We need a flush access panel for plasterboard walls and ceilings, the 300 mm square size. Drywall fitters and plumbers put these over valves, wiring and ducts, often in bathrooms. Owners hate seeing them. Once it's filled and painted I want nothing on show but a fine line: no handle, no keyhole, no gap over 3 mm, and no step over 1 mm between door and surround. It should open by bare hand with no more than 50 N, even after years shut in a damp room. The door has to come right out for work, and it must not drop on anybody when it's opened overhead. Dust and draughts should stay behind it.

It goes in the usual cutout, 306 to 310 mm square, in a single layer of 12.5 mm board, and the fitter puts it in and fixes it from the room. Ceiling voids are 200 mm or more, but some walls have only 70 mm, with pipes in them, so nothing may reach more than 55 mm behind the board. With the door out, I'd like 260 mm clear each way for hands and tools. Keep the whole thing under 1.8 kg, because it gets held overhead. People will lean on it, so allow for 150 N on the door near its free edge.

Plan on 50,000 a year at a works cost of about 15 euros. We're a metal trim shop: nobody here welds, and press tools are where we're short of money, so every new one has to earn its place. Assembly is by hand at benches.

---

**What has to disappear, and what then holds it**

The finished surface may show only a line, so the surround can't have a flange on the room side. A front flange would be easy to fit, but it would have to cover the edge of a 310 mm hole and would show as a band of metal. I put the flange behind the board instead. Only a 1.4 mm rim comes forward through the cutout. It stands 13 mm high against 12.5 mm board, which leaves 0.5 mm for filler.

The frame then has to pass through its own hole. It is 345 mm square and 57 mm deep. The cutout's diagonal is 306 × 1.414 = 433 mm. Edge-on, the frame's depth takes 57 mm off that length, which leaves 376 mm for its 345. The rim measures 304.8 mm outside, and the flange laps the board by 17.5 to 19.5 mm a side when centred. The fitter drives self-drilling 3.5 × 25 screws through the board into the flange. Shallow grooves in its face keep the points from skating.

The 150 N lean sets the number of screws. The door's rim lands on a ledge of the frame, 149 mm from the centre, and the flange prises on its outer edge at 173 mm. If the head's four screws take it all, each pulls 150/4 × 24/6.6 = 136 N. The web under the groove is 1.1 mm thick and bends with 37.5 × 17.4 = 650 N mm. Spread over about 25 mm, less the screw's 3.5 mm hole, that is 150 MPa against a yield of 170. Two screws would double it, so I ask for four a side.

**Two profiles, eight mitres**

Frame and door are each four mitred lengths of one extrusion in 6063-T6, powder coated white. The eight bars weigh about 0.5 kg. The same sections in steel would weigh 1.4 kg and bring the panel to about 2.4 kg, over the limit. Extrusion also gives me the rim, ledge, seal channel and a slot along the back without further work.

With no welding, the corners are joined by a flat key in the slots. One L-shaped key of 1.5 mm galvanised steel serves all eight mitres. Each leg has a notch in both edges, and the slot's two lips are dented into the notches, uncut. A dent in one lip only would leave the leg free to pivot, and the frame could rack.

Every latch and hinge fitting stands on one common foot in the same slot, staked the same way. None is handed. This is where cost decides the layout: seven dies make all the steel plates. Handed plates in the corners would leave more of the opening clear, but could need up to four more dies. The small clips cost me clear height, which I count below.

The door is filled with 12.5 mm moisture-resistant gypsum board, bought cut to 295 mm square. It takes skim and paint as the wall does. It sits 0.5 mm below the door's rim and is held by six black drywall screws into 2.8 mm pilots.

**A hinge inside a 1.5 mm gap**

An ordinary axis behind the door won't do. With the axis 13 mm behind the face, the lower front edge would drop 13 × sin 30° = 6.5 mm as the door tilts 30 degrees, and the gap is 1.5 mm. So the axis is the front edge itself. The door's rim ends in a 1.5 mm round bead, which stands and turns on two 1.5 mm PVC pads on the sill.

The frame's ledge is an arc about that axis. Two steel tongues hook behind it, with heels in front and 0.4 mm of play on each face. A pin in a cheek on the sill stands 0.4 mm over each tongue's round back, so the door can't lift off its pads. Conical collars on these pins centre the door sideways.

A 1.5 mm coated cable stops the door at about 30 degrees, where the tongues still lap the ledge by 20 degrees. With its snap hook undone, the door tilts to 55 degrees and draws out.

A second cable beside it stays hooked meanwhile. It measures about 330 mm between its anchors, against 150 for the first. Drawing the door right out takes 310 mm, so the long cable's hook can be undone last. Its anchors, rivet and hook are the same pieces as the first cable's, and need no new die.

**Opening without a handle**

A key or a turn-button would show. A magnet would hold the door shut, but I would still need something to push it out. I use two push latches, 190 mm apart in the head. One latch in the middle would be cheaper but would leave both upper corners unsupported.

In each latch a pin on the door meets an acetal shuttle with a heart-shaped cam. The first push seats the pin in the heart's notch; the second lifts it out, and a lever drives the door about 13 mm ajar. One stainless tension spring works both lever and shuttle. Latched, it is stretched 11 mm beyond its free length and pulls about 16 N. It acts 13 mm from the lever's pivot and the pin 23 mm, so each lever pushes with 16 × 13/23 = 9 N.

The latch plate's front edge lies on the back of the ledge. That sets the door flush and props the plate against a pull. The ledge stops the door after 4.2 mm of push, so a leaning hand loads the frame and not the latches.

An EPDM lip seal sits in a channel behind the gap and wipes the outside of the door's rim. If it were squeezed between rim and ledge, it would take up the latch's travel.

**Making and assembling**

Plates come from progressive dies in 1.5 mm galvanised strip, and the pins and rivets are cold-headed and zinc plated. The shuttle is moulded in a plain two-plate tool. Board, screws, caps, cable and hook are bought.

Levers and shuttles are riveted to their plates first, and pins staked into cheeks and strikers. Seals go into the frame bars. Clips and keys slide into head and sill, the side bars go on, and each frame is squared in a jig and staked. The latch springs are hooked on only then, because they lie over the stakes. Pads, inlay, screws and caps follow. The door is stood on its pads at 55 degrees, swung up and pushed shut, and its two cables are hooked to the frame from behind.

**Check against the brief**

- Cutout and board: met. In the smallest cutout the rim, 304.8 mm before its coat, has (306 − 304.8)/2 = 0.6 mm a side. With bars 1 mm longer it would have only 0.1 mm, and the coat takes most of that. The shorter bars cost 1 mm of clear opening.
- Fitting from the room: to be tested in ceilings, where the frame must go in at a slant. I estimate that this takes roughly 145 mm of depth and clears the cutout by under 5 mm. Missed in a standing 70 mm wall: that would take a frame in two halves, joined in the wall. In a new wall the frame can be screwed to the board before the board is hung. A question for the buyer: will that do, or should I work out the halves?
- Depth of 55 mm: met. It is 44 mm at rest and about 47 with a shuttle at the end of its swing.
- Clear opening of 260 mm each way: missed. It is 290 mm wide but 245 high between latches and hinge cheeks. Over the middle 160 mm it is 281 high. The buyer must say whether that is enough, or whether handed plates are worth up to four more dies.
- Mass under 1.8 kg: met, at about 1.5 kg.
- Gap: met. It is 1.5 mm nominal, and the collars keep the door near the middle. Even hard against one side, it would leave no more than 3 mm at the other.
- Step under 1 mm: to be tested. Hinge play is 0.4 mm each way, but there is no adjustment, and the upper edge relies on the levers beating friction.
- Opening under 50 N: to be tested. The levers account for 18 N before friction and seal drag. I estimate up to 45 N for latching.
- 150 N lean: to be tested. The web holds by the sum above only while four screws share the load evenly. Near a corner two may take most of it, at about 300 MPa; I have to work out that sharing, and thicken the web if it fails. The screws' grip in web and board is not proved either. A lean near the upper edge also works the latches, so the door may come ajar afterwards, and I have to ask the buyer whether it may.
- No falling door: missed until the first cable has a spring link, and the long one too. When the door drops on the first, I expect the anchors' necks to bend a little. Overhead every opening can end in that drop, and repeated bending would break them. The door's 1.1 kg falls 149 × sin 30° = 75 mm at its middle, so the link must take at least 0.8 J each time and keep the necks straight. I still have to size its spring and find room for it in the short cable. Then it must be tested by dropping the door again and again.
- Damp, years shut, dust, draughts: to be tested. Coated, zinc-plated, stainless and acetal parts and the lip seal serve this.
- Door out for work: met. Unhooked, it draws out at 55 degrees.
- No handle, keyhole or welding: met.
- Cost of 15 euros: not costed, and it must be before any die is ordered. Two profiles, one key, one foot and unhanded clips serve it.

Some weak spots stay open. Both latches must switch together, so the push belongs near the middle of the upper edge; trials must show how far to the side it still works. A hard pull on one corner of the latched door, by my estimate about 60 N, starts to bend a latch plate's neck, so the plate needs a prop against bending sideways. The unhooked door has no resting position and must be held. Overhead a slip would drop it on somebody, so the long cable has to catch it. The door falls farther on it than on the first, so its anchors' necks would bend too. It needs a link of its own, sized for that fall, and its anchors need a drop test of their own. Overhead its slack lies loose on the back of the door, and trials must show that it keeps out of the latches. The grip of the stakes needs pull tests on first samples.

The model below doesn't have either spring link or the prop yet, and I won't release the panel without them. The dies wait for the costing and for the answer on clear height.

design.py (build123d, millimetres) builds the pieces and their assembly, and ends with product, the parts list, where each made piece names the folder of its shop programs. Its other words: bodies: what moves as one, the first standing still; joins: how the copies of a body hold; joints: a tree, each at 0 in the pose drawn; after: joints that move first; holds_by: the pair that keeps a setting, or hand, or load; stops: copies that meet at the end of a range; followers: pushed along until they touch; springs: their two ends; order: each copy with the way it comes from, and how far; show: about six seconds of the product at work; stands: false if it is held, hung or bolted down; mounted: what a wall, door or bench holds; slings: cloth or cord fast to two bodies; bends: pressed aside as the other moves; in_place: wound, tied or threaded where it sits; yearly: how many are made in a year; spec: the ratings, loads, sizes and flows of such a product; turn: leaves its place by turning.

FILE: design.py
"""Flush drywall access panel, 300 mm: a push-to-open door on free pivots in a mitred aluminium frame."""
from math import asin, atan2, cos, degrees, radians, sin
from build123d import *


# Panel. Depths (y) count from the flange's face, places (x, z) from the panel's centre.
OVERALL, DOOR, GAP = 345, 299, 1.5
RIM_HEIGHT = 13                                     # mates with standard 12.5 mm lining
WALL, BEAD = 1.4, 1.5                               # frame rim and webs; round front edge of the door's rim
RIBS, RIB_PITCH, RIB_EDGE = 5, 2.3, 6.6             # grooves along the flange, from its outer edge; they catch the fixing screws' points
RIB_WIDTH, RIB_DEPTH = 1, 0.3
BOARD, BOARD_T = 295, 12.5                          # gypsum board H2 to EN 520, thickness
SCREW_LINE, SCREW_PAIR = 134.5, 135
SCREW_HEAD, SCREW_SINK, RECESS = 8, 8.2, 4.6
RECESS_DEPTH, RECESS_WIDTH = 2.6, 1                 # cross recess PH2
SCREW_D, SCREW_LENGTH, SCREW_CLEAR, PILOT = 3.5, 25, 3.7, 2.8
CAP_LENGTH, CAP_WALL = 9.5, 0.8                     # caps on the screws' points
PAD_X, PAD_LENGTH, PAD_DEPTH = 122, 30, 12

# Fixing. Without its door the frame goes through the cutout along the diagonal, and is drawn back until the flange lies
# behind the lining. The fitter screws through the lining into the flange; the screws drill their own holes in it.
CUTOUT = (306, 310)                                 # standard cutout; the rim enters it from behind and the joint is filled
FIX_SCREW = "self-drilling drywall screw 3.5 x 25, EN 14566"        # the fitter's
FIX_COUNT, FIX_PITCH = 4, 80                        # along each bar, clear of its keys and clips
FIX_LINE = OVERALL / 2 - RIB_EDGE                   # in the outer groove; the points pass between the slot's lips

# Back of the bars
SLOT, SLOT_HEIGHT, MOUTH, LIP = 15.6, 1.8, 10.4, 1.2                # slot for the steel plates, with room for the coat
STAKE_LENGTH, STAKE_DEPTH, STAKE_RAMP = 7, 0.8, 2.2                 # a dent in each of its lips, with sides of 20 degrees
REBATE, REBATE_REACH = 8.6, 6                                       # the frame's ledge, which stops the push and carries the tongues
SEAL_WALL, SEAL_BASE, SEAL_REACH, SEAL_LEAN = 0.9, 5, 3.5, 4        # lip seal behind the gap
T, BEND_R, ROUND, PLAY = 1.5, 1.5, 1, 0.2                           # steel strip
KEY, KEY_LEG, KEY_STAKE = 15.2, 28, 20                              # one corner key serves all eight mitres
NECK, CLIP_LENGTH, CLIP_STAKE, RIVET_RIM = 9.6, 18, 11, 4.5         # every fitting stands on the same foot

# Free pivot hinge. Degrees count about its axis.
HINGE_X, TONGUE_WIDTH, TONGUE_ARC = 88.5, 7, 40
THROAT_ARC, HINGE_PLAY, HEEL_LAP = 12, 0.4, 2.3                     # tongue and heel straddle the ledge, with room for its coat
CHEEK_WIDTH, KEEP_ANGLE = 8, 45                                     # the cheek holds a pin over the tongue
CONE_D, CONE_T, CONE_LAND, KEEP_NOSE = 8, 3, 1, 7                   # the pin's conical collar centres the door
OPEN, LIFT_OUT = 30, 55                                             # cable taut; tilt that frees the door

# Safety cables. The first stops the door; the long one stays hooked while the door is drawn out.
CABLES, ANCHOR_X = (-17, 17), 8                                     # their middles, and the anchors to either side
EYE_D, EYE_RIM, EYE_DROP = 6, 6, 21                                 # the frame's eye hangs down behind its ledge
ROPE, BIGHT_Z, LONG_BIGHT_Z, LOOP_R, LOOP_LENGTH = 1.5, 75.5, -15, 4, 10
FERRULE_D, FERRULE_LENGTH, EYELET_D = 4.5, 7, 9
HOOK_WIRE, HOOK_LENGTH, HOOK_SMALL, HOOK_LARGE = 4, 40, 5, 8.5      # snap hook DIN 5299 C

# Push latch. Places in it count from the latched pin: x into the wall, y up, z off the latch plate.
LATCH_X, PIN_Y, PIN_Z, STRIKER_GAP = 95, 20, 131.5, 2.5
PIN_D, PIN_NOSE, COLLAR_D, COLLAR_T = 2.5, 9.2, 5, 1                # striker pin
PIN_SLOT, PIN_SLOT_END = 7, 3                                       # the pin may stand 2 mm high or low
PLATE_SPINE, PLATE_BACK, PLATE_FOOT, PLATE_ARM = 6, 24, -7, 11
STOP_X, STOP_WIDTH, STOP_HEIGHT = 9.25, 6, 3                        # tab that stops the lever
RIVET_D, TAIL_D, UPSET_D, UPSET_T = 3, 2.9, 4.4, 1                  # rivet tails, before and after upsetting
SHOULDER_D, HEAD_D, HEAD_T, CHAMFER = 4, 7, 1.2, 0.3                # pivots
PIVOT_HOLE, END_PLAY = 4.2, 0.4
LEVER_AT, LEVER_HUB, EJECT = (2, 23), 4.5, 30                       # ejector lever and its degrees forward
CRANK, CRANK_ANGLE, CRANK_WIDTH = 18, 62, 6                         # its arm for the spring
CRANK_Z = 7                                                         # that arm's eye; it is low, as the spring tips the lever onto the plate
FINGER, FINGER_WIDTH = 30, 4                                        # its arm for the pin
SHUTTLE_AT, HUB_R, SWING, DRAFT = (20, 0), 4, (-24, 30), 0.5
CAM_Z, CAM_HEIGHT, CAM_ROUND, BASE_T = 2.4, 6, 0.5, 2               # the door may stand 1.5 mm to either side
HEART_TIP, HEART_FLANK = (-8.6, 10), (-4.8, 0.5)                    # the flank flattens as the spring tightens
HORNS = [(4.2, 22), (6.2, -46)]                                     # length and angle of the notch's flanks
BASE_NOSE = [(-9.6, 12), (-8.2, 2), (0, -5.2)]
CORE_AT, CORE_END, CORE_D = (-4.2, 3.9), (-3.5, 3.1), 2.2
WEDGE_TIP, WEDGE_ROOT = (3.3, -0.6), 1
EAR, EAR_ANGLE, EAR_R, HOOK_HOLE = 8, 87, 2.5, 1.6                  # the shuttle's ear for the spring
PEG_AT, PEG_ANGLE, PEG_D = 7, 115, 3                                # its stop peg
SPRING_WIRE, SPRING_D, SPRING_COILS, SPRING_FREE = 0.9, 8, 11, 20   # inside its hooks; pulls with 5 N when open and 16 N when latched


def polar(r, angle, about=(0, 0)):
    return Vector(about) + Vector(r * cos(radians(angle)), r * sin(radians(angle)))


BACK = WALL + SLOT_HEIGHT + LIP
UPRIGHT = WALL + T + BEND_R                                         # depth at which an upright leaves its bend
OPENING = DOOR / 2 + GAP
LEDGE_BACK = REBATE + WALL                                          # latch plates, hinge cheeks and the frame's anchor bear on it
FRAME_LINE, DOOR_LINE = OVERALL / 2 - LIP - SLOT / 2, SCREW_LINE    # middles of the slots
LATCH_PLATES = [x - CAM_Z - (CAM_HEIGHT + T) / 2 for x in (-LATCH_X, LATCH_X)]      # the clips' uprights, along their bars
STRIKERS = [x - T - STRIKER_GAP for x in LATCH_PLATES]
TONGUES, CHEEKS = ([x, -x] for x in (HINGE_X, HINGE_X + T + CONE_T))
PAIR_PILOTS, STILE_PILOTS = [-SCREW_PAIR / 2, SCREW_PAIR / 2], [0]
SCREWS = [(x, z) for z in (SCREW_LINE, -SCREW_LINE) for x in PAIR_PILOTS] + [(-SCREW_LINE, 0), (SCREW_LINE, 0)]
AXIS_Y, AXIS_Z = BEAD / 2 - RIM_HEIGHT, (DOOR - BEAD) / 2           # the door turns about its lower bead
ARM_Y, ARM_Z = PIN_Y - AXIS_Y, PIN_Z + AXIS_Z                       # from that axis to the striker pin
LEDGE_R = LEDGE_BACK - AXIS_Y                                       # the ledge is an arc about that axis
TONGUE_R = LEDGE_R + HINGE_PLAY + TONGUE_WIDTH
KEEP_AT = polar(TONGUE_R + HINGE_PLAY + SHOULDER_D / 2, -KEEP_ANGLE, (AXIS_Y, AXIS_Z - FRAME_LINE))
PUSH = degrees((REBATE - BACK) / (2 * AXIS_Z))
ON_PLATE = Pos(T / 2, PIN_Y, PIN_Z - FRAME_LINE) * Plane.YZ.location        # a latch's own axes, from the foot of its plate
STOP_CORNER = Vector(CRANK_WIDTH / 2 + STOP_WIDTH, STOP_X - T / 2 - LEVER_AT[0])       # down and back from the lever's pivot
RETREAT = degrees(atan2(STOP_CORNER.Y, STOP_CORNER.X) - asin((PIN_D / 2 + FINGER_WIDTH - LEVER_AT[0]) / STOP_CORNER.length))
BASE_Z = CAM_Z + CAM_HEIGHT
EAR_Z = BASE_Z + BASE_T / 2
TAIL_LENGTH = (UPSET_D**2 * UPSET_T + RIVET_D**2 * T) / TAIL_D**2
CRANK_EYE, EAR_EYE = polar(CRANK, CRANK_ANGLE, LEVER_AT) + (0, 0, CRANK_Z), polar(EAR, EAR_ANGLE, SHUTTLE_AT) + (0, 0, EAR_Z)
HOOK_SEAT = (CRANK_EYE - EAR_EYE).normalized() * HOOK_HOLE / 2      # the spring's hooks bear on the near edges of their holes
SPRING_TOP, SPRING_FOOT = CRANK_EYE - HOOK_SEAT, EAR_EYE + HOOK_SEAT
SPRING_FITTED = (SPRING_TOP - SPRING_FOOT).length
HOOK_Z = FRAME_LINE - EYE_DROP - (EYE_D - HOOK_WIRE) / 2 + PLAY
LOOP_Z, EYELET_X = HOOK_Z - HOOK_LENGTH + 1.5 * HOOK_WIRE + ROPE / 2 + PLAY, ANCHOR_X + T + END_PLAY / 2


def span(x0, x1, y0, y1, mode=Mode.ADD):
    """A rectangle between two pairs of limits."""
    with Locations(((x0 + x1) / 2, (y0 + y1) / 2)):
        Rectangle(abs(x1 - x0), abs(y1 - y0), mode=mode)


def bend(centre, start, end, width):
    """A right-angle bend of the strip, between two directions from its axis."""
    with BuildPart() as part:
        with BuildSketch(Plane(centre, x_dir=start, z_dir=Vector(start).cross(Vector(end)))):
            Circle(BEND_R + T)
            Circle(BEND_R, mode=Mode.SUBTRACT)
            span(0, BEND_R + T, 0, BEND_R + T, Mode.INTERSECT)
        extrude(amount=width / 2, both=True)
    return part.part


# Bars lie along x with z outward; their origin is on the middle of the slot.
def slot_section():
    with BuildSketch() as section:
        span(0, BACK, -SLOT / 2 - LIP, SLOT / 2 + LIP)
        fillet(section.vertices(), LIP / 3)
        span(WALL, WALL + SLOT_HEIGHT, -SLOT / 2, SLOT / 2, Mode.SUBTRACT)
        span(WALL, BACK, -MOUTH / 2, MOUTH / 2, Mode.SUBTRACT)
    return section.sketch


def frame_section():
    rim, wall = OPENING - FRAME_LINE, -SLOT / 2 - LIP
    with BuildSketch() as section:
        with Locations((AXIS_Y, AXIS_Z - FRAME_LINE)):
            Circle(LEDGE_R)
            Circle(LEDGE_R - WALL, mode=Mode.SUBTRACT)
        span(0, 2 * LEDGE_BACK, rim - REBATE_REACH, wall + LIP, Mode.INTERSECT)
        span(-RIM_HEIGHT, WALL, rim, rim + WALL)
        fillet(section.vertices(), LIP / 3)
        span(0, WALL, rim + WALL / 2, 0)
        span(0, REBATE - LIP / 3, wall, wall + LIP)
        add(slot_section())
        with Locations([(0, SLOT / 2 + LIP - RIB_EDGE - i * RIB_PITCH) for i in range(RIBS)]):
            Polygon((0, -RIB_WIDTH / 2), (RIB_DEPTH, 0), (0, RIB_WIDTH / 2), align=None, mode=Mode.SUBTRACT)
    return section.sketch


def door_section():
    rim = DOOR / 2 - BEAD - DOOR_LINE
    with BuildSketch() as section:
        span(AXIS_Y, BACK, rim, rim + LIP)
        with Locations((AXIS_Y, AXIS_Z - DOOR_LINE)):
            Circle(BEAD / 2)
        span(0, WALL, 0, rim)
        add(slot_section())
    return section.sketch


def seal_section():
    """The lip is drawn free. It leans into the wall and wipes the outside of the door's rim, so it lets the push through."""
    rim, wall = OPENING - FRAME_LINE, -SLOT / 2 - LIP
    tip, back = rim - SEAL_REACH, WALL + SEAL_WALL
    with BuildSketch() as section:
        Polygon((WALL, wall), (WALL, rim), (WALL + SEAL_LEAN, tip), (back + SEAL_LEAN, tip), (back, rim), (back, wall), align=None)
        span(WALL, WALL + SEAL_BASE, wall - SEAL_WALL, wall)        # self-adhesive base
    return section.sketch


def dent():
    """A stake's dent in a lip: deepest at the free edge, and running out toward both ends and the lip's root."""
    end, root = STAKE_LENGTH / 2, (0, 0, -SLOT / 2)
    with BuildPart() as part:
        with BuildSketch(Plane(root)):
            Polygon((-end, 0), (STAKE_RAMP - end, -STAKE_DEPTH), (end - STAKE_RAMP, -STAKE_DEPTH), (end, 0), align=None)
        extrude(amount=(SLOT - MOUTH) / 2)
        split(bisect_by=Plane(root, z_dir=(0, STAKE_RAMP, STAKE_DEPTH)))
    return part.part


def staking(stakes, anchors):
    """How far the lips are bent. Straight punches dent the inner lip. One toothed blade closes the whole outer lip on the plates
    and dents it; it strikes at 15 degrees from outside, clear of the latches' levers, and is slit for the hinge tongues."""
    punch = dent()
    with BuildPart() as part:
        with BuildSketch(Plane.YZ):
            Polygon((0, SLOT / 2), (T - SLOT_HEIGHT, MOUTH / 2), (0, MOUTH / 2), align=None)
        extrude(amount=OVERALL / 2, both=True)
        with Locations(*[Pos(x, 0, 0) for x in stakes], *[Pos(x, 0, 0) * Rot(0, 180, 0) for x in stakes + anchors]):
            add(punch)
    return part.part


def bar(section, line, pilots=(), clips=(), anchors=(), staked=True):
    """A mitred length of a profile. At each key and clip both lips are bent, uncut, into the plate's two notches: they wedge it
    on the slot's floor, and it can neither slide nor turn. The frame's anchor locates nothing, and has only the outer dent."""
    bent = staking([KEY_STAKE - line, line - KEY_STAKE, *(x + CLIP_STAKE for x in clips)], [x + CLIP_STAKE for x in anchors])
    with BuildPart() as part:
        with BuildSketch(Plane.YZ):
            add(section)
        extrude(amount=OVERALL / 2, both=True)
        if staked:
            add(Pos(0, BACK - LIP, 0) * bent)
            add(Pos(0, BACK, 0) * bent, mode=Mode.SUBTRACT)
        for side in (1, -1):
            split(bisect_by=Plane((side * line, 0, 0), z_dir=(-side, 0, 1)))
        for x in pilots:
            with Locations(Plane.XZ * Pos(x, 0)):
                Hole(PILOT / 2)
    return part.part


def make_frame_bar():
    return bar(frame_section(), FRAME_LINE)


def make_frame_head():
    return bar(frame_section(), FRAME_LINE, clips=LATCH_PLATES, anchors=[x - ANCHOR_X for x in CABLES])


def make_frame_sill():
    return bar(frame_section(), FRAME_LINE, clips=CHEEKS)


def make_door_head():
    return bar(door_section(), DOOR_LINE, PAIR_PILOTS, [*STRIKERS, *(x + ANCHOR_X for x in CABLES)])


def make_door_foot():
    return bar(door_section(), DOOR_LINE, PAIR_PILOTS, TONGUES)


def make_door_stile():
    return bar(door_section(), DOOR_LINE, STILE_PILOTS)


def make_seal():
    return bar(seal_section(), FRAME_LINE, staked=False)


def make_hinge_pad():
    with BuildPart() as part:
        with BuildSketch():
            RectangleRounded(PAD_LENGTH, PAD_DEPTH, ROUND)
        extrude(amount=GAP)
    return part.part


# Keys and clips lie as in the head's slot. None is handed: the same piece serves left and right.
def notches(*places):
    """A notch in both edges of each leg; the sides of a stake's dent bear on its ends."""
    length = STAKE_LENGTH - 2 * STAKE_RAMP * (SLOT_HEIGHT - T) / STAKE_DEPTH
    with Locations(*places), Locations((0, -SLOT / 2), (0, SLOT / 2)):
        RectangleRounded(length, SLOT - MOUTH + T, T / 2, mode=Mode.SUBTRACT)


def make_corner_key():
    with BuildPart() as part:
        with BuildSketch(Plane.XZ.offset(-WALL)) as key:
            span(-KEY_LEG, KEY / 2, -KEY / 2, KEY / 2)
            span(-KEY / 2, KEY / 2, -KEY_LEG, 0)
            fillet(key.vertices(), ROUND)
            notches(Pos(-KEY_STAKE, 0), Pos(0, -KEY_STAKE) * Rot(0, 0, 90))
        extrude(amount=-T)
    return part.part


def clip(upright):
    """An upright in the yz plane, bent from a foot that lies in the slot; its neck passes between the lips."""
    knee = T / 2 + BEND_R
    with BuildPart() as part:
        with BuildSketch(Plane.XZ.offset(-WALL)) as foot:
            span(knee, CLIP_LENGTH, -NECK / 2, NECK / 2)
            span(knee + T, CLIP_LENGTH, -KEY / 2, KEY / 2)
            fillet(foot.vertices().sort_by(Axis.X)[2:], T / 2)
            notches(Pos(CLIP_STAKE, 0))
        extrude(amount=-T)
        add(bend((knee, UPRIGHT, 0), (-1, 0, 0), (0, -1, 0), NECK))
        with BuildSketch(Plane.YZ.offset(-T / 2)):
            add(upright)
        extrude(amount=T)
    return part.part


def saddle():
    """The root of an upright in the frame: from the neck its edge follows the back of the ledge, and lies on it."""
    with BuildSketch() as root:
        span(UPRIGHT, LEDGE_BACK + T, AXIS_Z - FRAME_LINE, 0)
        with Locations((AXIS_Y, AXIS_Z - FRAME_LINE)):
            Circle(LEDGE_R, mode=Mode.SUBTRACT)
        span(UPRIGHT, LEDGE_BACK + T, -NECK / 2, NECK / 2)
        fillet(root.vertices().sort_by_distance((REBATE, -NECK / 2))[0], ROUND)
    return root.sketch


def make_hinge_tongue():
    """The tongue hooks behind the frame's ledge, the heel stands in front of it, and the round back runs under the hinge pin."""
    axis, heel = Vector(AXIS_Y, AXIS_Z - DOOR_LINE), OPENING - REBATE_REACH + HEEL_LAP - DOOR_LINE
    with BuildSketch() as tongue:
        with Locations(axis):
            Circle(TONGUE_R)
        span(UPRIGHT, TONGUE_R, -TONGUE_R, heel, Mode.INTERSECT)
        with BuildLine(mode=Mode.PRIVATE) as finger:
            CenterArc(axis, TONGUE_R - TONGUE_WIDTH / 2, -THROAT_ARC, THROAT_ARC + TONGUE_ARC)
        SlotArc(finger.edge(), TONGUE_WIDTH)
        with BuildLine(mode=Mode.PRIVATE) as throat:
            CenterArc(axis, LEDGE_R - WALL / 2, -THROAT_ARC, 2 * THROAT_ARC)
        SlotArc(throat.edge(), WALL + 2 * HINGE_PLAY, mode=Mode.SUBTRACT)
        fillet([tongue.vertices().sort_by_distance(p)[0] for p in ((0, -TONGUE_R), (UPRIGHT, heel), (REBATE, heel))], ROUND)
    return clip(tongue.sketch)


def make_hinge_cheek():
    """It lies on the ledge beside the tongue. Its pin keeps the door on the pads; the pin stands 55 degrees or more
    round the axis from where the tongue bears on the ledge, too wide a wedge to lock."""
    back = LEDGE_BACK + CHEEK_WIDTH
    with BuildSketch() as cheek:
        span(LEDGE_BACK, back, KEEP_AT.Y - RIVET_RIM, NECK / 2)
        span(KEEP_AT.X - RIVET_RIM, back, KEEP_AT.Y - RIVET_RIM, KEEP_AT.Y + RIVET_RIM)
        fillet([v for v in cheek.vertices() if v.X > back - T or v.Y < KEEP_AT.Y], 3 * ROUND)
        fillet([v for v in cheek.vertices() if v.X < back - T and KEEP_AT.Y + T < v.Y < 0], ROUND)
        add(saddle())
        with Locations(KEEP_AT):
            Circle(RIVET_D / 2, mode=Mode.SUBTRACT)
    return clip(cheek.sketch)


def make_striker():
    """Two carry the latches' pins, and two the cables' rivets."""
    pin = (PIN_Y, PIN_Z - DOOR_LINE)
    with BuildSketch() as striker:
        span(UPRIGHT, PIN_Y, -NECK / 2, NECK / 2)
        span(PIN_Y - 2 * RIVET_RIM, PIN_Y + RIVET_RIM, pin[1] - RIVET_RIM, NECK / 2)
        fillet(striker.vertices().sort_by(Axis.X)[2:], ROUND)
        with Locations(pin):
            Circle(RIVET_D / 2, mode=Mode.SUBTRACT)
    return clip(striker.sketch)


def make_frame_anchor():
    """Under the cable's pull its arm bears on the back of the frame's ledge."""
    with BuildSketch() as arm:
        span(LEDGE_BACK, PIN_Y + EYE_RIM, -EYE_DROP - EYE_RIM, NECK / 2)
        fillet([v for v in arm.vertices() if v.Y < -EYE_DROP], EYE_RIM)
        fillet([v for v in arm.vertices() if v.X > PIN_Y and v.Y > 0], 3 * ROUND)
        add(saddle())
        with Locations((PIN_Y, -EYE_DROP)):
            Circle(EYE_D / 2, mode=Mode.SUBTRACT)
    return clip(arm.sketch)


def make_latch_plate():
    """Its front edge bears on the frame's ledge: that sets the door flush, and a pull on the latch doesn't twist the neck."""
    front, neck = LEDGE_BACK - PIN_Y, FRAME_LINE - PIN_Z
    stop_top, knee = LEVER_AT[1] - CRANK_WIDTH / 2, STOP_X - T / 2 - BEND_R
    way = Vector(ARM_Z, -ARM_Y).normalized()        # the pin's way in
    (low, up), slack = SWING, degrees(PLAY / PEG_AT)
    with BuildSketch() as plate:
        span(front, PLATE_SPINE, PLATE_FOOT, neck + NECK / 2)
        span(front, PLATE_BACK, PLATE_FOOT, PLATE_ARM)
        SlotCenterPoint(way * front, way * PIN_SLOT_END, PIN_SLOT, mode=Mode.SUBTRACT)
        fillet([v for v in plate.vertices() if v.X < front + 0.01 and v.Y < neck or v.X > 0 and abs(v.Y) > PIN_SLOT - T], ROUND)
        add(Pos(-PIN_Y, neck) * saddle())
        span(0, knee, stop_top - STOP_WIDTH, stop_top)
        with Locations(LEVER_AT, SHUTTLE_AT):
            Circle(RIVET_D / 2, mode=Mode.SUBTRACT)
        with BuildLine(mode=Mode.PRIVATE) as window:
            CenterArc(SHUTTLE_AT, PEG_AT, PEG_ANGLE + low + slack, up - low - 2 * slack)
        SlotArc(window.edge(), PEG_D + 2 * PLAY, mode=Mode.SUBTRACT)
    with BuildPart() as part:
        add(ON_PLATE.inverse() * clip(Pos(PIN_Y, -neck) * plate.sketch))
        add(bend((knee, stop_top - STOP_WIDTH / 2, BEND_R), (1, 0, 0), (0, 0, -1), STOP_WIDTH))
        with BuildSketch(Plane.XY.offset(BEND_R)):
            span(STOP_X - T / 2, STOP_X + T / 2, stop_top - STOP_WIDTH, stop_top)
        extrude(amount=STOP_HEIGHT - BEND_R)
    return part.part

def make_ejector_lever():
    """The crank lies along x. The finger bears on the pin; the heel lands on the plate's tab."""
    knee, eye = CRANK - T / 2 - BEND_R, CRANK_Z - END_PLAY / 2
    face, heel = PIN_D / 2 - LEVER_AT[0], STOP_X + T - LEVER_AT[0]
    with BuildPart() as part:
        with BuildSketch() as blade:
            span(0, knee, -CRANK_WIDTH / 2, CRANK_WIDTH / 2)
            with Locations(Rot(0, 0, -CRANK_ANGLE)):
                span(face, face + FINGER_WIDTH, -FINGER, 0)
            with Locations(Rot(0, 0, EJECT - CRANK_ANGLE)):
                Polygon((0, -CRANK_WIDTH / 2), (heel, -CRANK_WIDTH / 2), (heel, heel), (0, 0), align=None)
            Circle(LEVER_HUB)
            fillet([v for v in blade.vertices() if abs(v.X - knee) > 0.01], ROUND)
            Circle(PIVOT_HOLE / 2, mode=Mode.SUBTRACT)
        extrude(amount=T)
        add(bend((knee, 0, T + BEND_R), (1, 0, 0), (0, 0, -1), CRANK_WIDTH))
        with BuildSketch(Plane.YZ.offset(CRANK - T / 2)):
            span(-CRANK_WIDTH / 2, CRANK_WIDTH / 2, T + BEND_R, eye)
            with Locations((0, eye)):
                Circle(CRANK_WIDTH / 2)
                Circle(HOOK_HOLE / 2, mode=Mode.SUBTRACT)
        extrude(amount=T)
    return part.part

def cam_outline():
    """The heart, whose notch seats the pin, and the wedge that catches the pin behind it."""
    (upper, up), (lower, down) = HORNS
    notch = polar(-(PIN_D / 2 + CAM_ROUND) / sin(radians(up - down) / 2), (up + down) / 2)
    tip, root = Vector(WEDGE_TIP), Vector(SHUTTLE_AT) - Vector(HUB_R - WEDGE_ROOT, 0)
    with BuildSketch() as cam:
        with BuildLine():
            horns = Polyline(HEART_TIP, polar(upper, up, notch), notch, polar(lower, down, notch))
            ThreePointArc(horns @ 1, HEART_FLANK, HEART_TIP)
        make_face()
        offset(amount=CAM_ROUND)
        fillet(cam.vertices().sort_by_distance(notch)[0], PIN_D / 2)
        Polygon(tip - (0, CAM_ROUND), root - (0, WEDGE_ROOT), root + (0, WEDGE_ROOT), tip + (0, CAM_ROUND), align=None)
        with Locations(tip):
            Circle(CAM_ROUND)
    return cam.sketch


def make_shuttle():
    """Its origin is the latched pin's axis. Cam, hub, stop peg and the rib that braces the peg hang from a flat back."""
    ear, peg = polar(EAR, EAR_ANGLE, SHUTTLE_AT), polar(PEG_AT, PEG_ANGLE, SHUTTLE_AT)
    back, (x, y) = Plane.XY.offset(BASE_Z), SHUTTLE_AT
    with BuildPart() as part:
        with BuildSketch(back) as base:
            Polygon(*BASE_NOSE, (x, y - HUB_R), (x, y + HUB_R), align=None)
            fillet(base.vertices().sort_by(Axis.X)[:len(BASE_NOSE)], ROUND)
            with Locations(SHUTTLE_AT):
                Circle(HUB_R)
            for end in (ear, peg):
                SlotCenterPoint((end + SHUTTLE_AT) / 2, end, 2 * EAR_R)
        extrude(amount=BASE_T)
        with BuildSketch(back):
            add(cam_outline())
        extrude(amount=-CAM_HEIGHT, taper=DRAFT)
        with BuildSketch(back), Locations(Pos(SHUTTLE_AT) * Rot(0, 0, PEG_ANGLE)):
            span(0, PEG_AT, -BASE_T / 2, BASE_T / 2)
        extrude(amount=END_PLAY - BASE_Z, taper=DRAFT)
        for at, r, end in ((SHUTTLE_AT, HUB_R, END_PLAY / 2), (peg, (PEG_D + PLAY / 2) / 2, -T)):
            with Locations(Vector(at) + (0, 0, end)):
                Cone(r - (BASE_Z - end) * sin(radians(DRAFT)), r, BASE_Z - end, align=(Align.CENTER, Align.CENTER, Align.MIN))
        with BuildSketch(back.offset(BASE_T)), Locations(SHUTTLE_AT):
            Circle(PIVOT_HOLE / 2)
        extrude(amount=-BASE_Z - BASE_T, taper=-DRAFT, mode=Mode.SUBTRACT)
        with Locations(ear):
            Hole(HOOK_HOLE / 2)
        with BuildSketch():
            SlotCenterPoint(CORE_AT, CORE_END, CORE_D)
        extrude(amount=BASE_Z + BASE_T, mode=Mode.SUBTRACT)
    return part.part


def rivet(steps, staked=True):
    """Round steps (diameter, length) on a tail that is upset under one thickness of strip."""
    tail = [(UPSET_D, UPSET_T), (RIVET_D, T)] if staked else [(TAIL_D, TAIL_LENGTH)]
    z = -sum(length for _, length in tail)
    with BuildPart() as part:
        for d, length in tail + steps:
            with BuildSketch(Plane.XY.offset(z)):
                Circle(d / 2)
            extrude(amount=length)
            z += length
        chamfer(part.edges().sort_by(Axis.Z)[-1], CHAMFER)
    return part.part


def make_striker_pin(staked=True):
    return rivet([(COLLAR_D, COLLAR_T), (PIN_D, PIN_NOSE)], staked)


def make_hinge_pin(staked=True):
    """The two cones face each other across the tongues, and lead the door to the middle as it is hung."""
    with BuildPart() as part:
        add(rivet([(CONE_D, CONE_LAND), (SHOULDER_D, KEEP_NOSE)], staked))
        with Locations((0, 0, CONE_LAND)):
            Cone(CONE_D / 2, SHOULDER_D / 2, CONE_T - CONE_LAND, align=(Align.CENTER, Align.CENTER, Align.MIN))
    return part.part


def make_lever_rivet(staked=True):
    return rivet([(SHOULDER_D, T + END_PLAY), (HEAD_D, HEAD_T)], staked)


def make_shuttle_rivet(staked=True):
    return rivet([(SHOULDER_D, BASE_Z + BASE_T + END_PLAY / 2), (HEAD_D, HEAD_T)], staked)


def make_latch_spring():
    with BuildPart() as part:
        with BuildSketch():
            Circle(SPRING_D / 2)
            Circle(SPRING_D / 2 - SPRING_WIRE, mode=Mode.SUBTRACT)
        extrude(amount=SPRING_FITTED)
    return part.part


# Bought pieces
def make_inlay():
    """Cut to size by the board's supplier; drawn with the seats that the screws press into it."""
    with BuildPart() as part:
        with BuildSketch(Plane.XZ):
            Rectangle(BOARD, BOARD)
        extrude(amount=BOARD_T)
        with Locations(Plane.XZ.offset(BOARD_T)), Locations(SCREWS):
            CounterSinkHole(SCREW_CLEAR / 2, SCREW_SINK / 2, counter_sink_angle=90)
    return part.part


def make_drywall_screw():
    r, head, land = SCREW_D / 2, SCREW_HEAD / 2, (SCREW_SINK - SCREW_HEAD) / 2
    with BuildPart() as part:
        with BuildSketch(Plane.XZ):
            Polygon((0, 0), (0, -SCREW_LENGTH), (r, SCREW_D - SCREW_LENGTH), (r, r - head - land), (head, -land), (head, 0), align=None)
        revolve()
        for turn in (0, 90):
            with BuildSketch(Plane.XZ.rotated((0, 0, turn))):
                Polygon((-RECESS / 2, 0), (-RECESS_WIDTH / 2, -RECESS_DEPTH), (RECESS_WIDTH / 2, -RECESS_DEPTH), (RECESS / 2, 0), align=None)
            extrude(amount=RECESS_WIDTH / 2, both=True, mode=Mode.SUBTRACT)
    return part.part


def make_screw_cap():
    """As stretched over the thread; its origin is the screw's point."""
    with BuildPart() as part:
        with BuildSketch(Plane.XY.offset(-CAP_WALL)):
            Circle(SCREW_D / 2 + CAP_WALL)
        extrude(amount=CAP_LENGTH + CAP_WALL)
        fillet(part.edges().sort_by(Axis.Z)[0], CAP_WALL)
        Cylinder(SCREW_D / 2, CAP_LENGTH, align=(Align.CENTER, Align.CENTER, Align.MIN), mode=Mode.SUBTRACT)
    return part.part


def loop(wire, top, bottom, length):
    """A closed pear of round wire in the xz plane; it hangs from the origin."""
    with BuildSketch(Plane.XZ) as pear:
        lean = (top - bottom) / (length - top - bottom)
        with Locations((0, -top)):
            Circle(top)
        with Locations((0, bottom - length)):
            Circle(bottom)
        wide = (1 - lean**2) ** 0.5
        Polygon(*[(s * r * wide, z - r * lean) for s, r, z in ((1, top, -top), (-1, top, -top), (-1, bottom, bottom - length), (1, bottom, bottom - length))], align=None)
    path = pear.sketch.wire()
    with BuildPart() as part:
        with BuildSketch(Plane(path @ 0, z_dir=path % 0)):
            Circle(wire / 2)
        sweep(path=path)
    return part.part


def make_snap_hook():
    return loop(HOOK_WIRE, HOOK_SMALL, HOOK_LARGE, HOOK_LENGTH - HOOK_WIRE)


def make_safety_cable(low=BIGHT_Z):
    """It hangs in a bight between a loop for the hook and an eyelet, which swivels on the door's rivet. Its origin is midway between the anchors."""
    ends = [(-ANCHOR_X, LOOP_Z - LOOP_LENGTH - FERRULE_LENGTH), (EYELET_X, PIN_Z - EYELET_D / 2 - T - FERRULE_LENGTH)]
    with BuildPart() as part:
        with Locations(Pos(-ANCHOR_X, 0, LOOP_Z) * Rot(0, 0, 90)):
            add(loop(ROPE, LOOP_R, ROPE * 0.7, LOOP_LENGTH + ROPE))
        with BuildSketch(Plane.YZ.offset(EYELET_X)), Locations((0, PIN_Z)):
            Circle(EYELET_D / 2)
            span(-ROPE, ROPE, -EYELET_D, 0)
            Circle(PIVOT_HOLE / 2, mode=Mode.SUBTRACT)
        extrude(amount=T / 2, both=True)
        with Locations([(x, 0, z + FERRULE_LENGTH / 2) for x, z in ends]):
            Cylinder(FERRULE_D / 2, FERRULE_LENGTH)
        with BuildLine(Plane.XZ) as bight:
            for x, z in ends:
                Line((x, z), (x, low))
            CenterArc(((EYELET_X - ANCHOR_X) / 2, low), (EYELET_X + ANCHOR_X) / 2, 180, 180)
        with BuildSketch(Plane(bight.wire() @ 0, z_dir=bight.wire() % 0)):
            Circle(ROPE / 2)
        sweep(path=bight.wire())
    return part.part


def make_long_cable():
    return make_safety_cable(LONG_BIGHT_Z)


CENTRE = Pos(0, 0, OVERALL / 2)
HEAD, RIGHT, FOOT, LEFT = (CENTRE * Rot(0, angle, 0) for angle in (0, 90, 180, 270))
LATCHES = [HEAD * Pos(x, 0, FRAME_LINE) * ON_PLATE for x in LATCH_PLATES]

if __name__ == "__main__":
    jamb, stile, key, seal, pad = make_frame_bar(), make_door_stile(), make_corner_key(), make_seal(), make_hinge_pad()
    tongue, cheek, hinge_pin, striker = make_hinge_tongue(), make_hinge_cheek(), make_hinge_pin(), make_striker()
    plate, lever, shuttle, spring = make_latch_plate(), make_ejector_lever(), make_shuttle(), make_latch_spring()
    pin, lever_rivet, shuttle_rivet = make_striker_pin(), make_lever_rivet(), make_shuttle_rivet()
    screw, cap = make_drywall_screw(), make_screw_cap()
    anchor, hook = make_frame_anchor(), make_snap_hook()
    on_frame, on_door = Pos(0, 0, FRAME_LINE), Pos(0, 0, DOOR_LINE)
    assembly = Compound(children=[
        HEAD * on_frame * make_frame_head(),  # Frame head-1
        FOOT * on_frame * make_frame_sill(),  # Frame sill-1
        *[side * on_frame * jamb for side in (LEFT, RIGHT)],  # Frame bar
        *[side * Pos(line, 0, line) * key for line in (FRAME_LINE, DOOR_LINE) for side in (LEFT, HEAD, FOOT, RIGHT)],  # Corner key
        *[side * on_frame * seal for side in (HEAD, LEFT, RIGHT, FOOT)],  # Seal
        *[CENTRE * Pos(x, PAD_DEPTH / 2 - RIM_HEIGHT, -OPENING) * pad for x in (-PAD_X, PAD_X)],  # Hinge pad
        *[FOOT * Pos(x, 0, FRAME_LINE) * cheek for x in CHEEKS],  # Hinge cheek
        *[FOOT * Pos(x, KEEP_AT.X, FRAME_LINE + KEEP_AT.Y) * Rot(0, turn, 0) * Pos(0, 0, T / 2) * hinge_pin for x, turn in zip(CHEEKS, (-90, 90))],  # Hinge pin
        HEAD * on_door * make_door_head(),  # Door head-1
        FOOT * on_door * make_door_foot(),  # Door foot-1
        *[side * on_door * stile for side in (LEFT, RIGHT)],  # Door stile
        *[FOOT * Pos(x, 0, DOOR_LINE) * tongue for x in TONGUES],  # Hinge tongue
        *[HEAD * Pos(x, 0, DOOR_LINE) * striker for x in STRIKERS],  # Striker
        CENTRE * make_inlay(),  # Inlay-1
        *[CENTRE * Pos(x, -BOARD_T, z) * Rot(90, 0, 0) * screw for x, z in SCREWS],  # Drywall screw
        *[CENTRE * Pos(x, SCREW_LENGTH - BOARD_T, z) * Rot(90, 0, 0) * cap for x, z in SCREWS],  # Screw cap
        *[latch * Pos(0, 0, -T - STRIKER_GAP) * pin for latch in LATCHES],  # Striker pin
        *[latch * plate for latch in LATCHES],  # Latch plate
        *[latch * Pos(*LEVER_AT, END_PLAY / 2) * Rot(0, 0, CRANK_ANGLE) * lever for latch in LATCHES],  # Ejector lever
        *[latch * shuttle for latch in LATCHES],  # Shuttle
        *[latch * Pos(LEVER_AT) * lever_rivet for latch in LATCHES],  # Lever rivet
        *[latch * Pos(SHUTTLE_AT) * shuttle_rivet for latch in LATCHES],  # Shuttle rivet
        *[latch * Plane(SPRING_FOOT, z_dir=SPRING_TOP - SPRING_FOOT).location * spring for latch in LATCHES],  # Latch spring
        *[HEAD * Pos(x - ANCHOR_X, 0, FRAME_LINE) * anchor for x in CABLES],  # Frame anchor
        *[HEAD * Pos(x + ANCHOR_X, 0, DOOR_LINE) * striker for x in CABLES],  # Door anchor
        *[CENTRE * Pos(x + ANCHOR_X + T / 2, PIN_Y, PIN_Z) * Plane.YZ.location * lever_rivet for x in CABLES],  # Cable rivet
        *[CENTRE * Pos(x - ANCHOR_X, PIN_Y, HOOK_Z) * hook for x in CABLES],  # Snap hook
        CENTRE * Pos(CABLES[0], PIN_Y, 0) * make_safety_cable(),  # Safety cable-1
        CENTRE * Pos(CABLES[1], PIN_Y, 0) * make_long_cable(),  # Long cable-1
    ])


def point(place, local=(0, 0, 0)):
    return [round(c, 3) for c in (place * Pos(local)).position]


def copies(name, count):
    return [f"{name}-{i + 1}" for i in range(count)]


def made(name, material, finish, **more):
    return {name: {"folder": name.lower().replace(" ", "_"), "material": material, "finish": finish, **more}}


def lay(*names, way=(1, 0, 0), travel=20):
    return [{"put": [name], "from": list(way), "travel": travel} for name in names]


def frame_steps(sill, sides, head, keys, low, high):
    """Clips and keys slide into sill and head; the sides are pushed onto the sill's keys, and the head onto the sides."""
    fill = lambda name, clips, left, right: [{"put": [name]}, *lay(*clips, travel=OVERALL), *lay(left, way=(-1, 0, 0), travel=60), *lay(right, travel=60)]
    top = "top " + head.strip("@")
    return [*fill(sill, low, *keys[2:]), *lay(*sides, way=(0, 0, 1), travel=60),
            {"group": top, "steps": fill(head, high, *keys[:2])}, *lay("@" + top, way=(0, 0, 1), travel=60)]


def bench(name, first, *rest, way=(1, 0, 0)):
    """What is built aside, on its first piece."""
    return {"group": name, "steps": [{"put": [first]}, *lay(*rest, way=way)]}


HANDS = {1: "left", 2: "right"}
HINGE = point(CENTRE, (0, AXIS_Y, -AXIS_Z))
RELEASED = 21       # degrees to which the spring swings the shuttle at the end of the push; the pin then passes the whole heart
KEYS = copies("Corner key", 8)
ROPES = {1: "Safety cable-1", 2: "Long cable-1"}
MITRES = [(rail, f"{side}-{n}") for rails, side in ((("Frame head-1", "Frame sill-1"), "Frame bar"), (("Door head-1", "Door foot-1"), "Door stile"))
          for rail in rails for n in HANDS]
CLIPS = {"Frame head-1": [*copies("Latch plate", 2), *copies("Frame anchor", 2)], "Frame sill-1": copies("Hinge cheek", 2),
         "Door head-1": [*copies("Striker", 2), *copies("Door anchor", 2)], "Door foot-1": copies("Hinge tongue", 2)}
SEALED = [("head", "Frame head-1", "Seal-1", (0, 0, -1)), ("left jamb", "Frame bar-1", "Seal-2", (1, 0, 0)),
          ("right jamb", "Frame bar-2", "Seal-3", (-1, 0, 0)), ("sill", "Frame sill-1", "Seal-4", (0, 0, 1))]     # each bar, its seal, and the side it is stuck on from
shuttles = lambda angle: {f"shuttle {hand}": angle for hand in HANDS.values()}
pieces = {}
for name in ("Frame head", "Frame sill", "Frame bar", "Door head", "Door foot", "Door stile"):
    pieces |= made(name, "aluminium 6063-T6", "#ebece9 paint", set=True)
for name in ("Corner key", "Hinge tongue", "Hinge cheek", "Striker", "Frame anchor", "Latch plate", "Ejector lever"):
    pieces |= made(name, "galvanised steel DX51D", "zinc steel")
for name in ("Hinge pin", "Striker pin", "Lever rivet", "Shuttle rivet"):
    pieces |= made(name, "cold-heading steel C10C", "zinc steel", set=True)

product = {
    "name": "Flush drywall access panel, 300 x 300",
    "yearly": 50000,
    "pieces": {
        **pieces,
        **made("Door anchor", "galvanised steel DX51D", "zinc steel", folder="striker"),
        **made("Cable rivet", "cold-heading steel C10C", "zinc steel", set=True, folder="lever_rivet"),
        **made("Seal", "rubber EPDM", "#5a5a56 rubber"),
        **made("Hinge pad", "PVC", "black plastic"),
        **made("Shuttle", "acetal (POM)", "black plastic"),
        **made("Latch spring", "stainless spring steel 301", "stainless steel"),
        "Inlay": {"bought": "gypsum board H2 to EN 520, 12.5 x 295 x 295, green liner", "finish": "#7dbaac paint", "material": "gypsum board", "grams": 775},
        "Drywall screw": {"bought": "drywall screw 3.5 x 25, PH2, black phosphate", "finish": "blackened steel", "material": "steel", "grams": 1.4,
                          "threads": [{"male": True, "d": SCREW_D, "pitch": -1.4, "from": [0, 0, -SCREW_D], "to": [0, 0, -SCREW_LENGTH]}]},
        "Screw cap": {"bought": "soft vinyl round cap 3.2 x 9.5", "finish": "black plastic", "material": "soft PVC", "grams": 0.15},
        "Snap hook": {"bought": "snap hook DIN 5299 C 4 x 40", "finish": "zinc steel", "material": "steel", "grams": 9},
        "Safety cable": {"bought": "steel wire rope 1.5, PVC coated, with a crimped loop and a crimped eyelet", "finish": "zinc steel", "material": "steel wire rope", "grams": 3},
        "Long cable": {"bought": "steel wire rope 1.5, PVC coated, with a crimped loop and a crimped eyelet, 180 mm longer than the safety cable",
                       "finish": "zinc steel", "material": "steel wire rope", "grams": 5},
    },
    "bodies": {
        "frame": ["Frame head-1"],
        "door": ["Door head-1", "Door foot-1", *copies("Door stile", 2), "Inlay-1", *copies("Drywall screw", 6), *copies("Screw cap", 6),
                 *copies("Striker pin", 2), *copies("Cable rivet", 2), *KEYS[4:], *CLIPS["Door head-1"], *CLIPS["Door foot-1"]],
        **{f"lever {hand}": [f"Ejector lever-{n}"] for n, hand in HANDS.items()},
        **{f"shuttle {hand}": [f"Shuttle-{n}"] for n, hand in HANDS.items()},
    },
    "joins": [
        *[[name, key, "stake"] for key, mitre in zip(KEYS, MITRES) for name in mitre],
        *[[name, fitting, "stake"] for name, fittings in CLIPS.items() for fitting in fittings],
        *[[f"{peg}-{n}", f"{plate}-{n}", "stake"] for n in HANDS for peg, plate in (
            ("Hinge pin", "Hinge cheek"), ("Striker pin", "Striker"), ("Lever rivet", "Latch plate"), ("Shuttle rivet", "Latch plate"))],
        *[[f"Cable rivet-{n}", f"Door anchor-{n}", "stake"] for n in ROPES],
        *[[cap, screw, "press"] for cap, screw in zip(copies("Screw cap", 6), copies("Drywall screw", 6))],
        *[[pad, "Frame sill-1", "glue"] for pad in copies("Hinge pad", 2)],
        *[[seal, name, "glue"] for _, name, seal, _ in SEALED],
        *[[f"Snap hook-{n}", f"Frame anchor-{n}", "linked"] for n in ROPES],
        *[[cable, f"{end}-{n}", "linked"] for n, cable in ROPES.items() for end in ("Snap hook", "Cable rivet")],
    ],
    "joints": [
        # The range ends at the taut cable; with the hook undone the hand tilts the door on to LIFT_OUT and draws it out under the hinge pins
        # Both latches hold it, and the push itself lets their springs turn the shuttles off the pins
        {"name": "door", "type": "hinge", "on": "frame", "moves": "door", "at": HINGE, "axis": [1, 0, 0], "range": [-PUSH, OPEN],
         "after": shuttles(RELEASED), "holds_by": ["Shuttle-1", "Striker pin-1"]},
        *[{"name": f"lever {hand}", "type": "hinge", "on": "frame", "moves": f"lever {hand}", "at": point(LATCHES[n - 1], LEVER_AT), "axis": [1, 0, 0],
           "range": [-EJECT, RETREAT]} for n, hand in HANDS.items()],
        *[{"name": f"shuttle {hand}", "type": "hinge", "on": "frame", "moves": f"shuttle {hand}", "at": point(LATCHES[n - 1], SHUTTLE_AT), "axis": [1, 0, 0],
           "range": list(SWING), "after": {"door": OPEN}} for n, hand in HANDS.items()],
    ],
    "stops": [
        {"joint": "door", "at": -PUSH, "between": ["Door head-1", "Frame head-1"]},
        *[{"joint": f"lever {hand}", "at": end, "between": [f"Ejector lever-{n}", f"Latch plate-{n}"]} for n, hand in HANDS.items() for end in (-EJECT, RETREAT)],
        *[{"joint": f"shuttle {hand}", "at": end, "between": [f"Shuttle-{n}", f"Latch plate-{n}"]} for n, hand in HANDS.items() for end in SWING],
    ],
    "followers": [{"joint": f"lever {hand}", "between": [f"Ejector lever-{n}", f"Striker pin-{n}"], "toward": -1} for n, hand in HANDS.items()],
    "springs": [{"copy": f"Latch spring-{n}", "from": [f"shuttle {hand}", point(LATCHES[n - 1], SPRING_FOOT)],
                 "to": [f"lever {hand}", point(LATCHES[n - 1], SPRING_TOP)]} for n, hand in HANDS.items()],
    "bends": [[seal, name] for seal, name in zip(copies("Seal", 4), ["Door head-1", *copies("Door stile", 2), "Door foot-1"])],
    # Each hook swings with its cable, though it is counted with the frame
    "slings": [[cable, "frame", "door"] for cable in ROPES.values()],

    "order": [
        *[bench(f"latch {n}", *[f"{name}-{n}" for name in ("Latch plate", "Ejector lever", "Lever rivet", "Shuttle", "Shuttle rivet")]) for n in HANDS],
        *[bench(f"cheek {n}", f"Hinge cheek-{n}", f"Hinge pin-{n}", way=(inward, 0, 0)) for n, inward in zip(HANDS, (1, -1))],
        *[bench(side, name, seal, way=way) for side, name, seal, way in SEALED],
        *frame_steps("@sill", ["@left jamb", "@right jamb"], "@head", KEYS[:4], ["@cheek 1", "@cheek 2"], ["@latch 1", *copies("Frame anchor", 2), "@latch 2"]),
        # The frame is now squared and staked. The springs lie over the latches' stakes, so they are hooked on after that
        *lay(*copies("Latch spring", 2)),
        {"put": copies("Hinge pad", 2), "from": [0, 0, 1], "travel": 10},
        *[bench(f"striker {n}", f"Striker-{n}", f"Striker pin-{n}") for n in HANDS],
        *[bench(f"cable {n}", f"Door anchor-{n}", cable, f"Cable rivet-{n}") for n, cable in ROPES.items()],
        {"group": "door", "steps": [
            *frame_steps("Door foot-1", copies("Door stile", 2), "Door head-1", KEYS[4:], CLIPS["Door foot-1"], ["@striker 1", "@cable 1", "@cable 2", "@striker 2"]),
            {"put": ["Inlay-1"], "from": [0, -1, 0], "travel": 20},
            {"put": copies("Drywall screw", 6), "from": [0, -1, 0], "travel": 30},
            {"put": copies("Screw cap", 6), "from": [0, 1, 0], "travel": 15}]},
        # The door is stood on its pads at a tilt and pushed shut; its pins swing the shuttles aside
        {"put": ["@door"], "turn": {"at": HINGE, "axis": [1, 0, 0], "angle": LIFT_OUT}, "path": [[0, -60, 40]]},
        *[{"put": [name], "in_place": "opened"} for name in copies("Snap hook", 2)],
    ],
    "show": [{"move": {"door": door, **shuttles(shuttle)}, "seconds": seconds} for door, shuttle, seconds in (
        (-0.44, 3.4, 0.2), (-0.56, 6, 0.1), (-PUSH, RELEASED, 0.2), (0.5, 16, 0.2), (1.8, RELEASED, 0.2),             # push, pop out
        (2.4, RELEASED, 0.1), (2.7, 8, 0.1), (OPEN, 8, 1.6),                                                            # open
        (2.1, 8, 1.7), (1.3, -3, 0.2), (0, -16.3, 0.2), (-0.3, -17.5, 0.1), (-0.65, -15, 0.1),                            # shut
        (-PUSH, -8.5, 0.2), (-0.5, -8.2, 0.1), (-0.29, -4, 0.1), (-0.29, 1.4, 0.1), (0, 0, 0.2))],                      # push, latch
    "spec": {"size": [OVERALL, RIM_HEIGHT + PIN_Y + PLATE_BACK, OVERALL], "grams": 1500,
             "loads": [{"on": "Inlay-1", "newtons": 150, "way": [0, 1, 0], "at": point(CENTRE, (0, -BOARD_T, SCREW_LINE))}]},
    "stands": False,
    "mounted": ["Frame head-1", "Frame sill-1", *copies("Frame bar", 2)],
    "fixing": {"how": "the frame passes along the cutout's diagonal; its flange lies behind the lining, and is screwed through it from the room",
               "lining": BOARD_T, "cutout": list(CUTOUT), "screw": FIX_SCREW, "supplied_by": "the fitter", "way": [0, 1, 0],
               "at": [point(side, ((i - (FIX_COUNT - 1) / 2) * FIX_PITCH, 0, FIX_LINE)) for side in (HEAD, RIGHT, FOOT, LEFT) for i in range(FIX_COUNT)]},
}
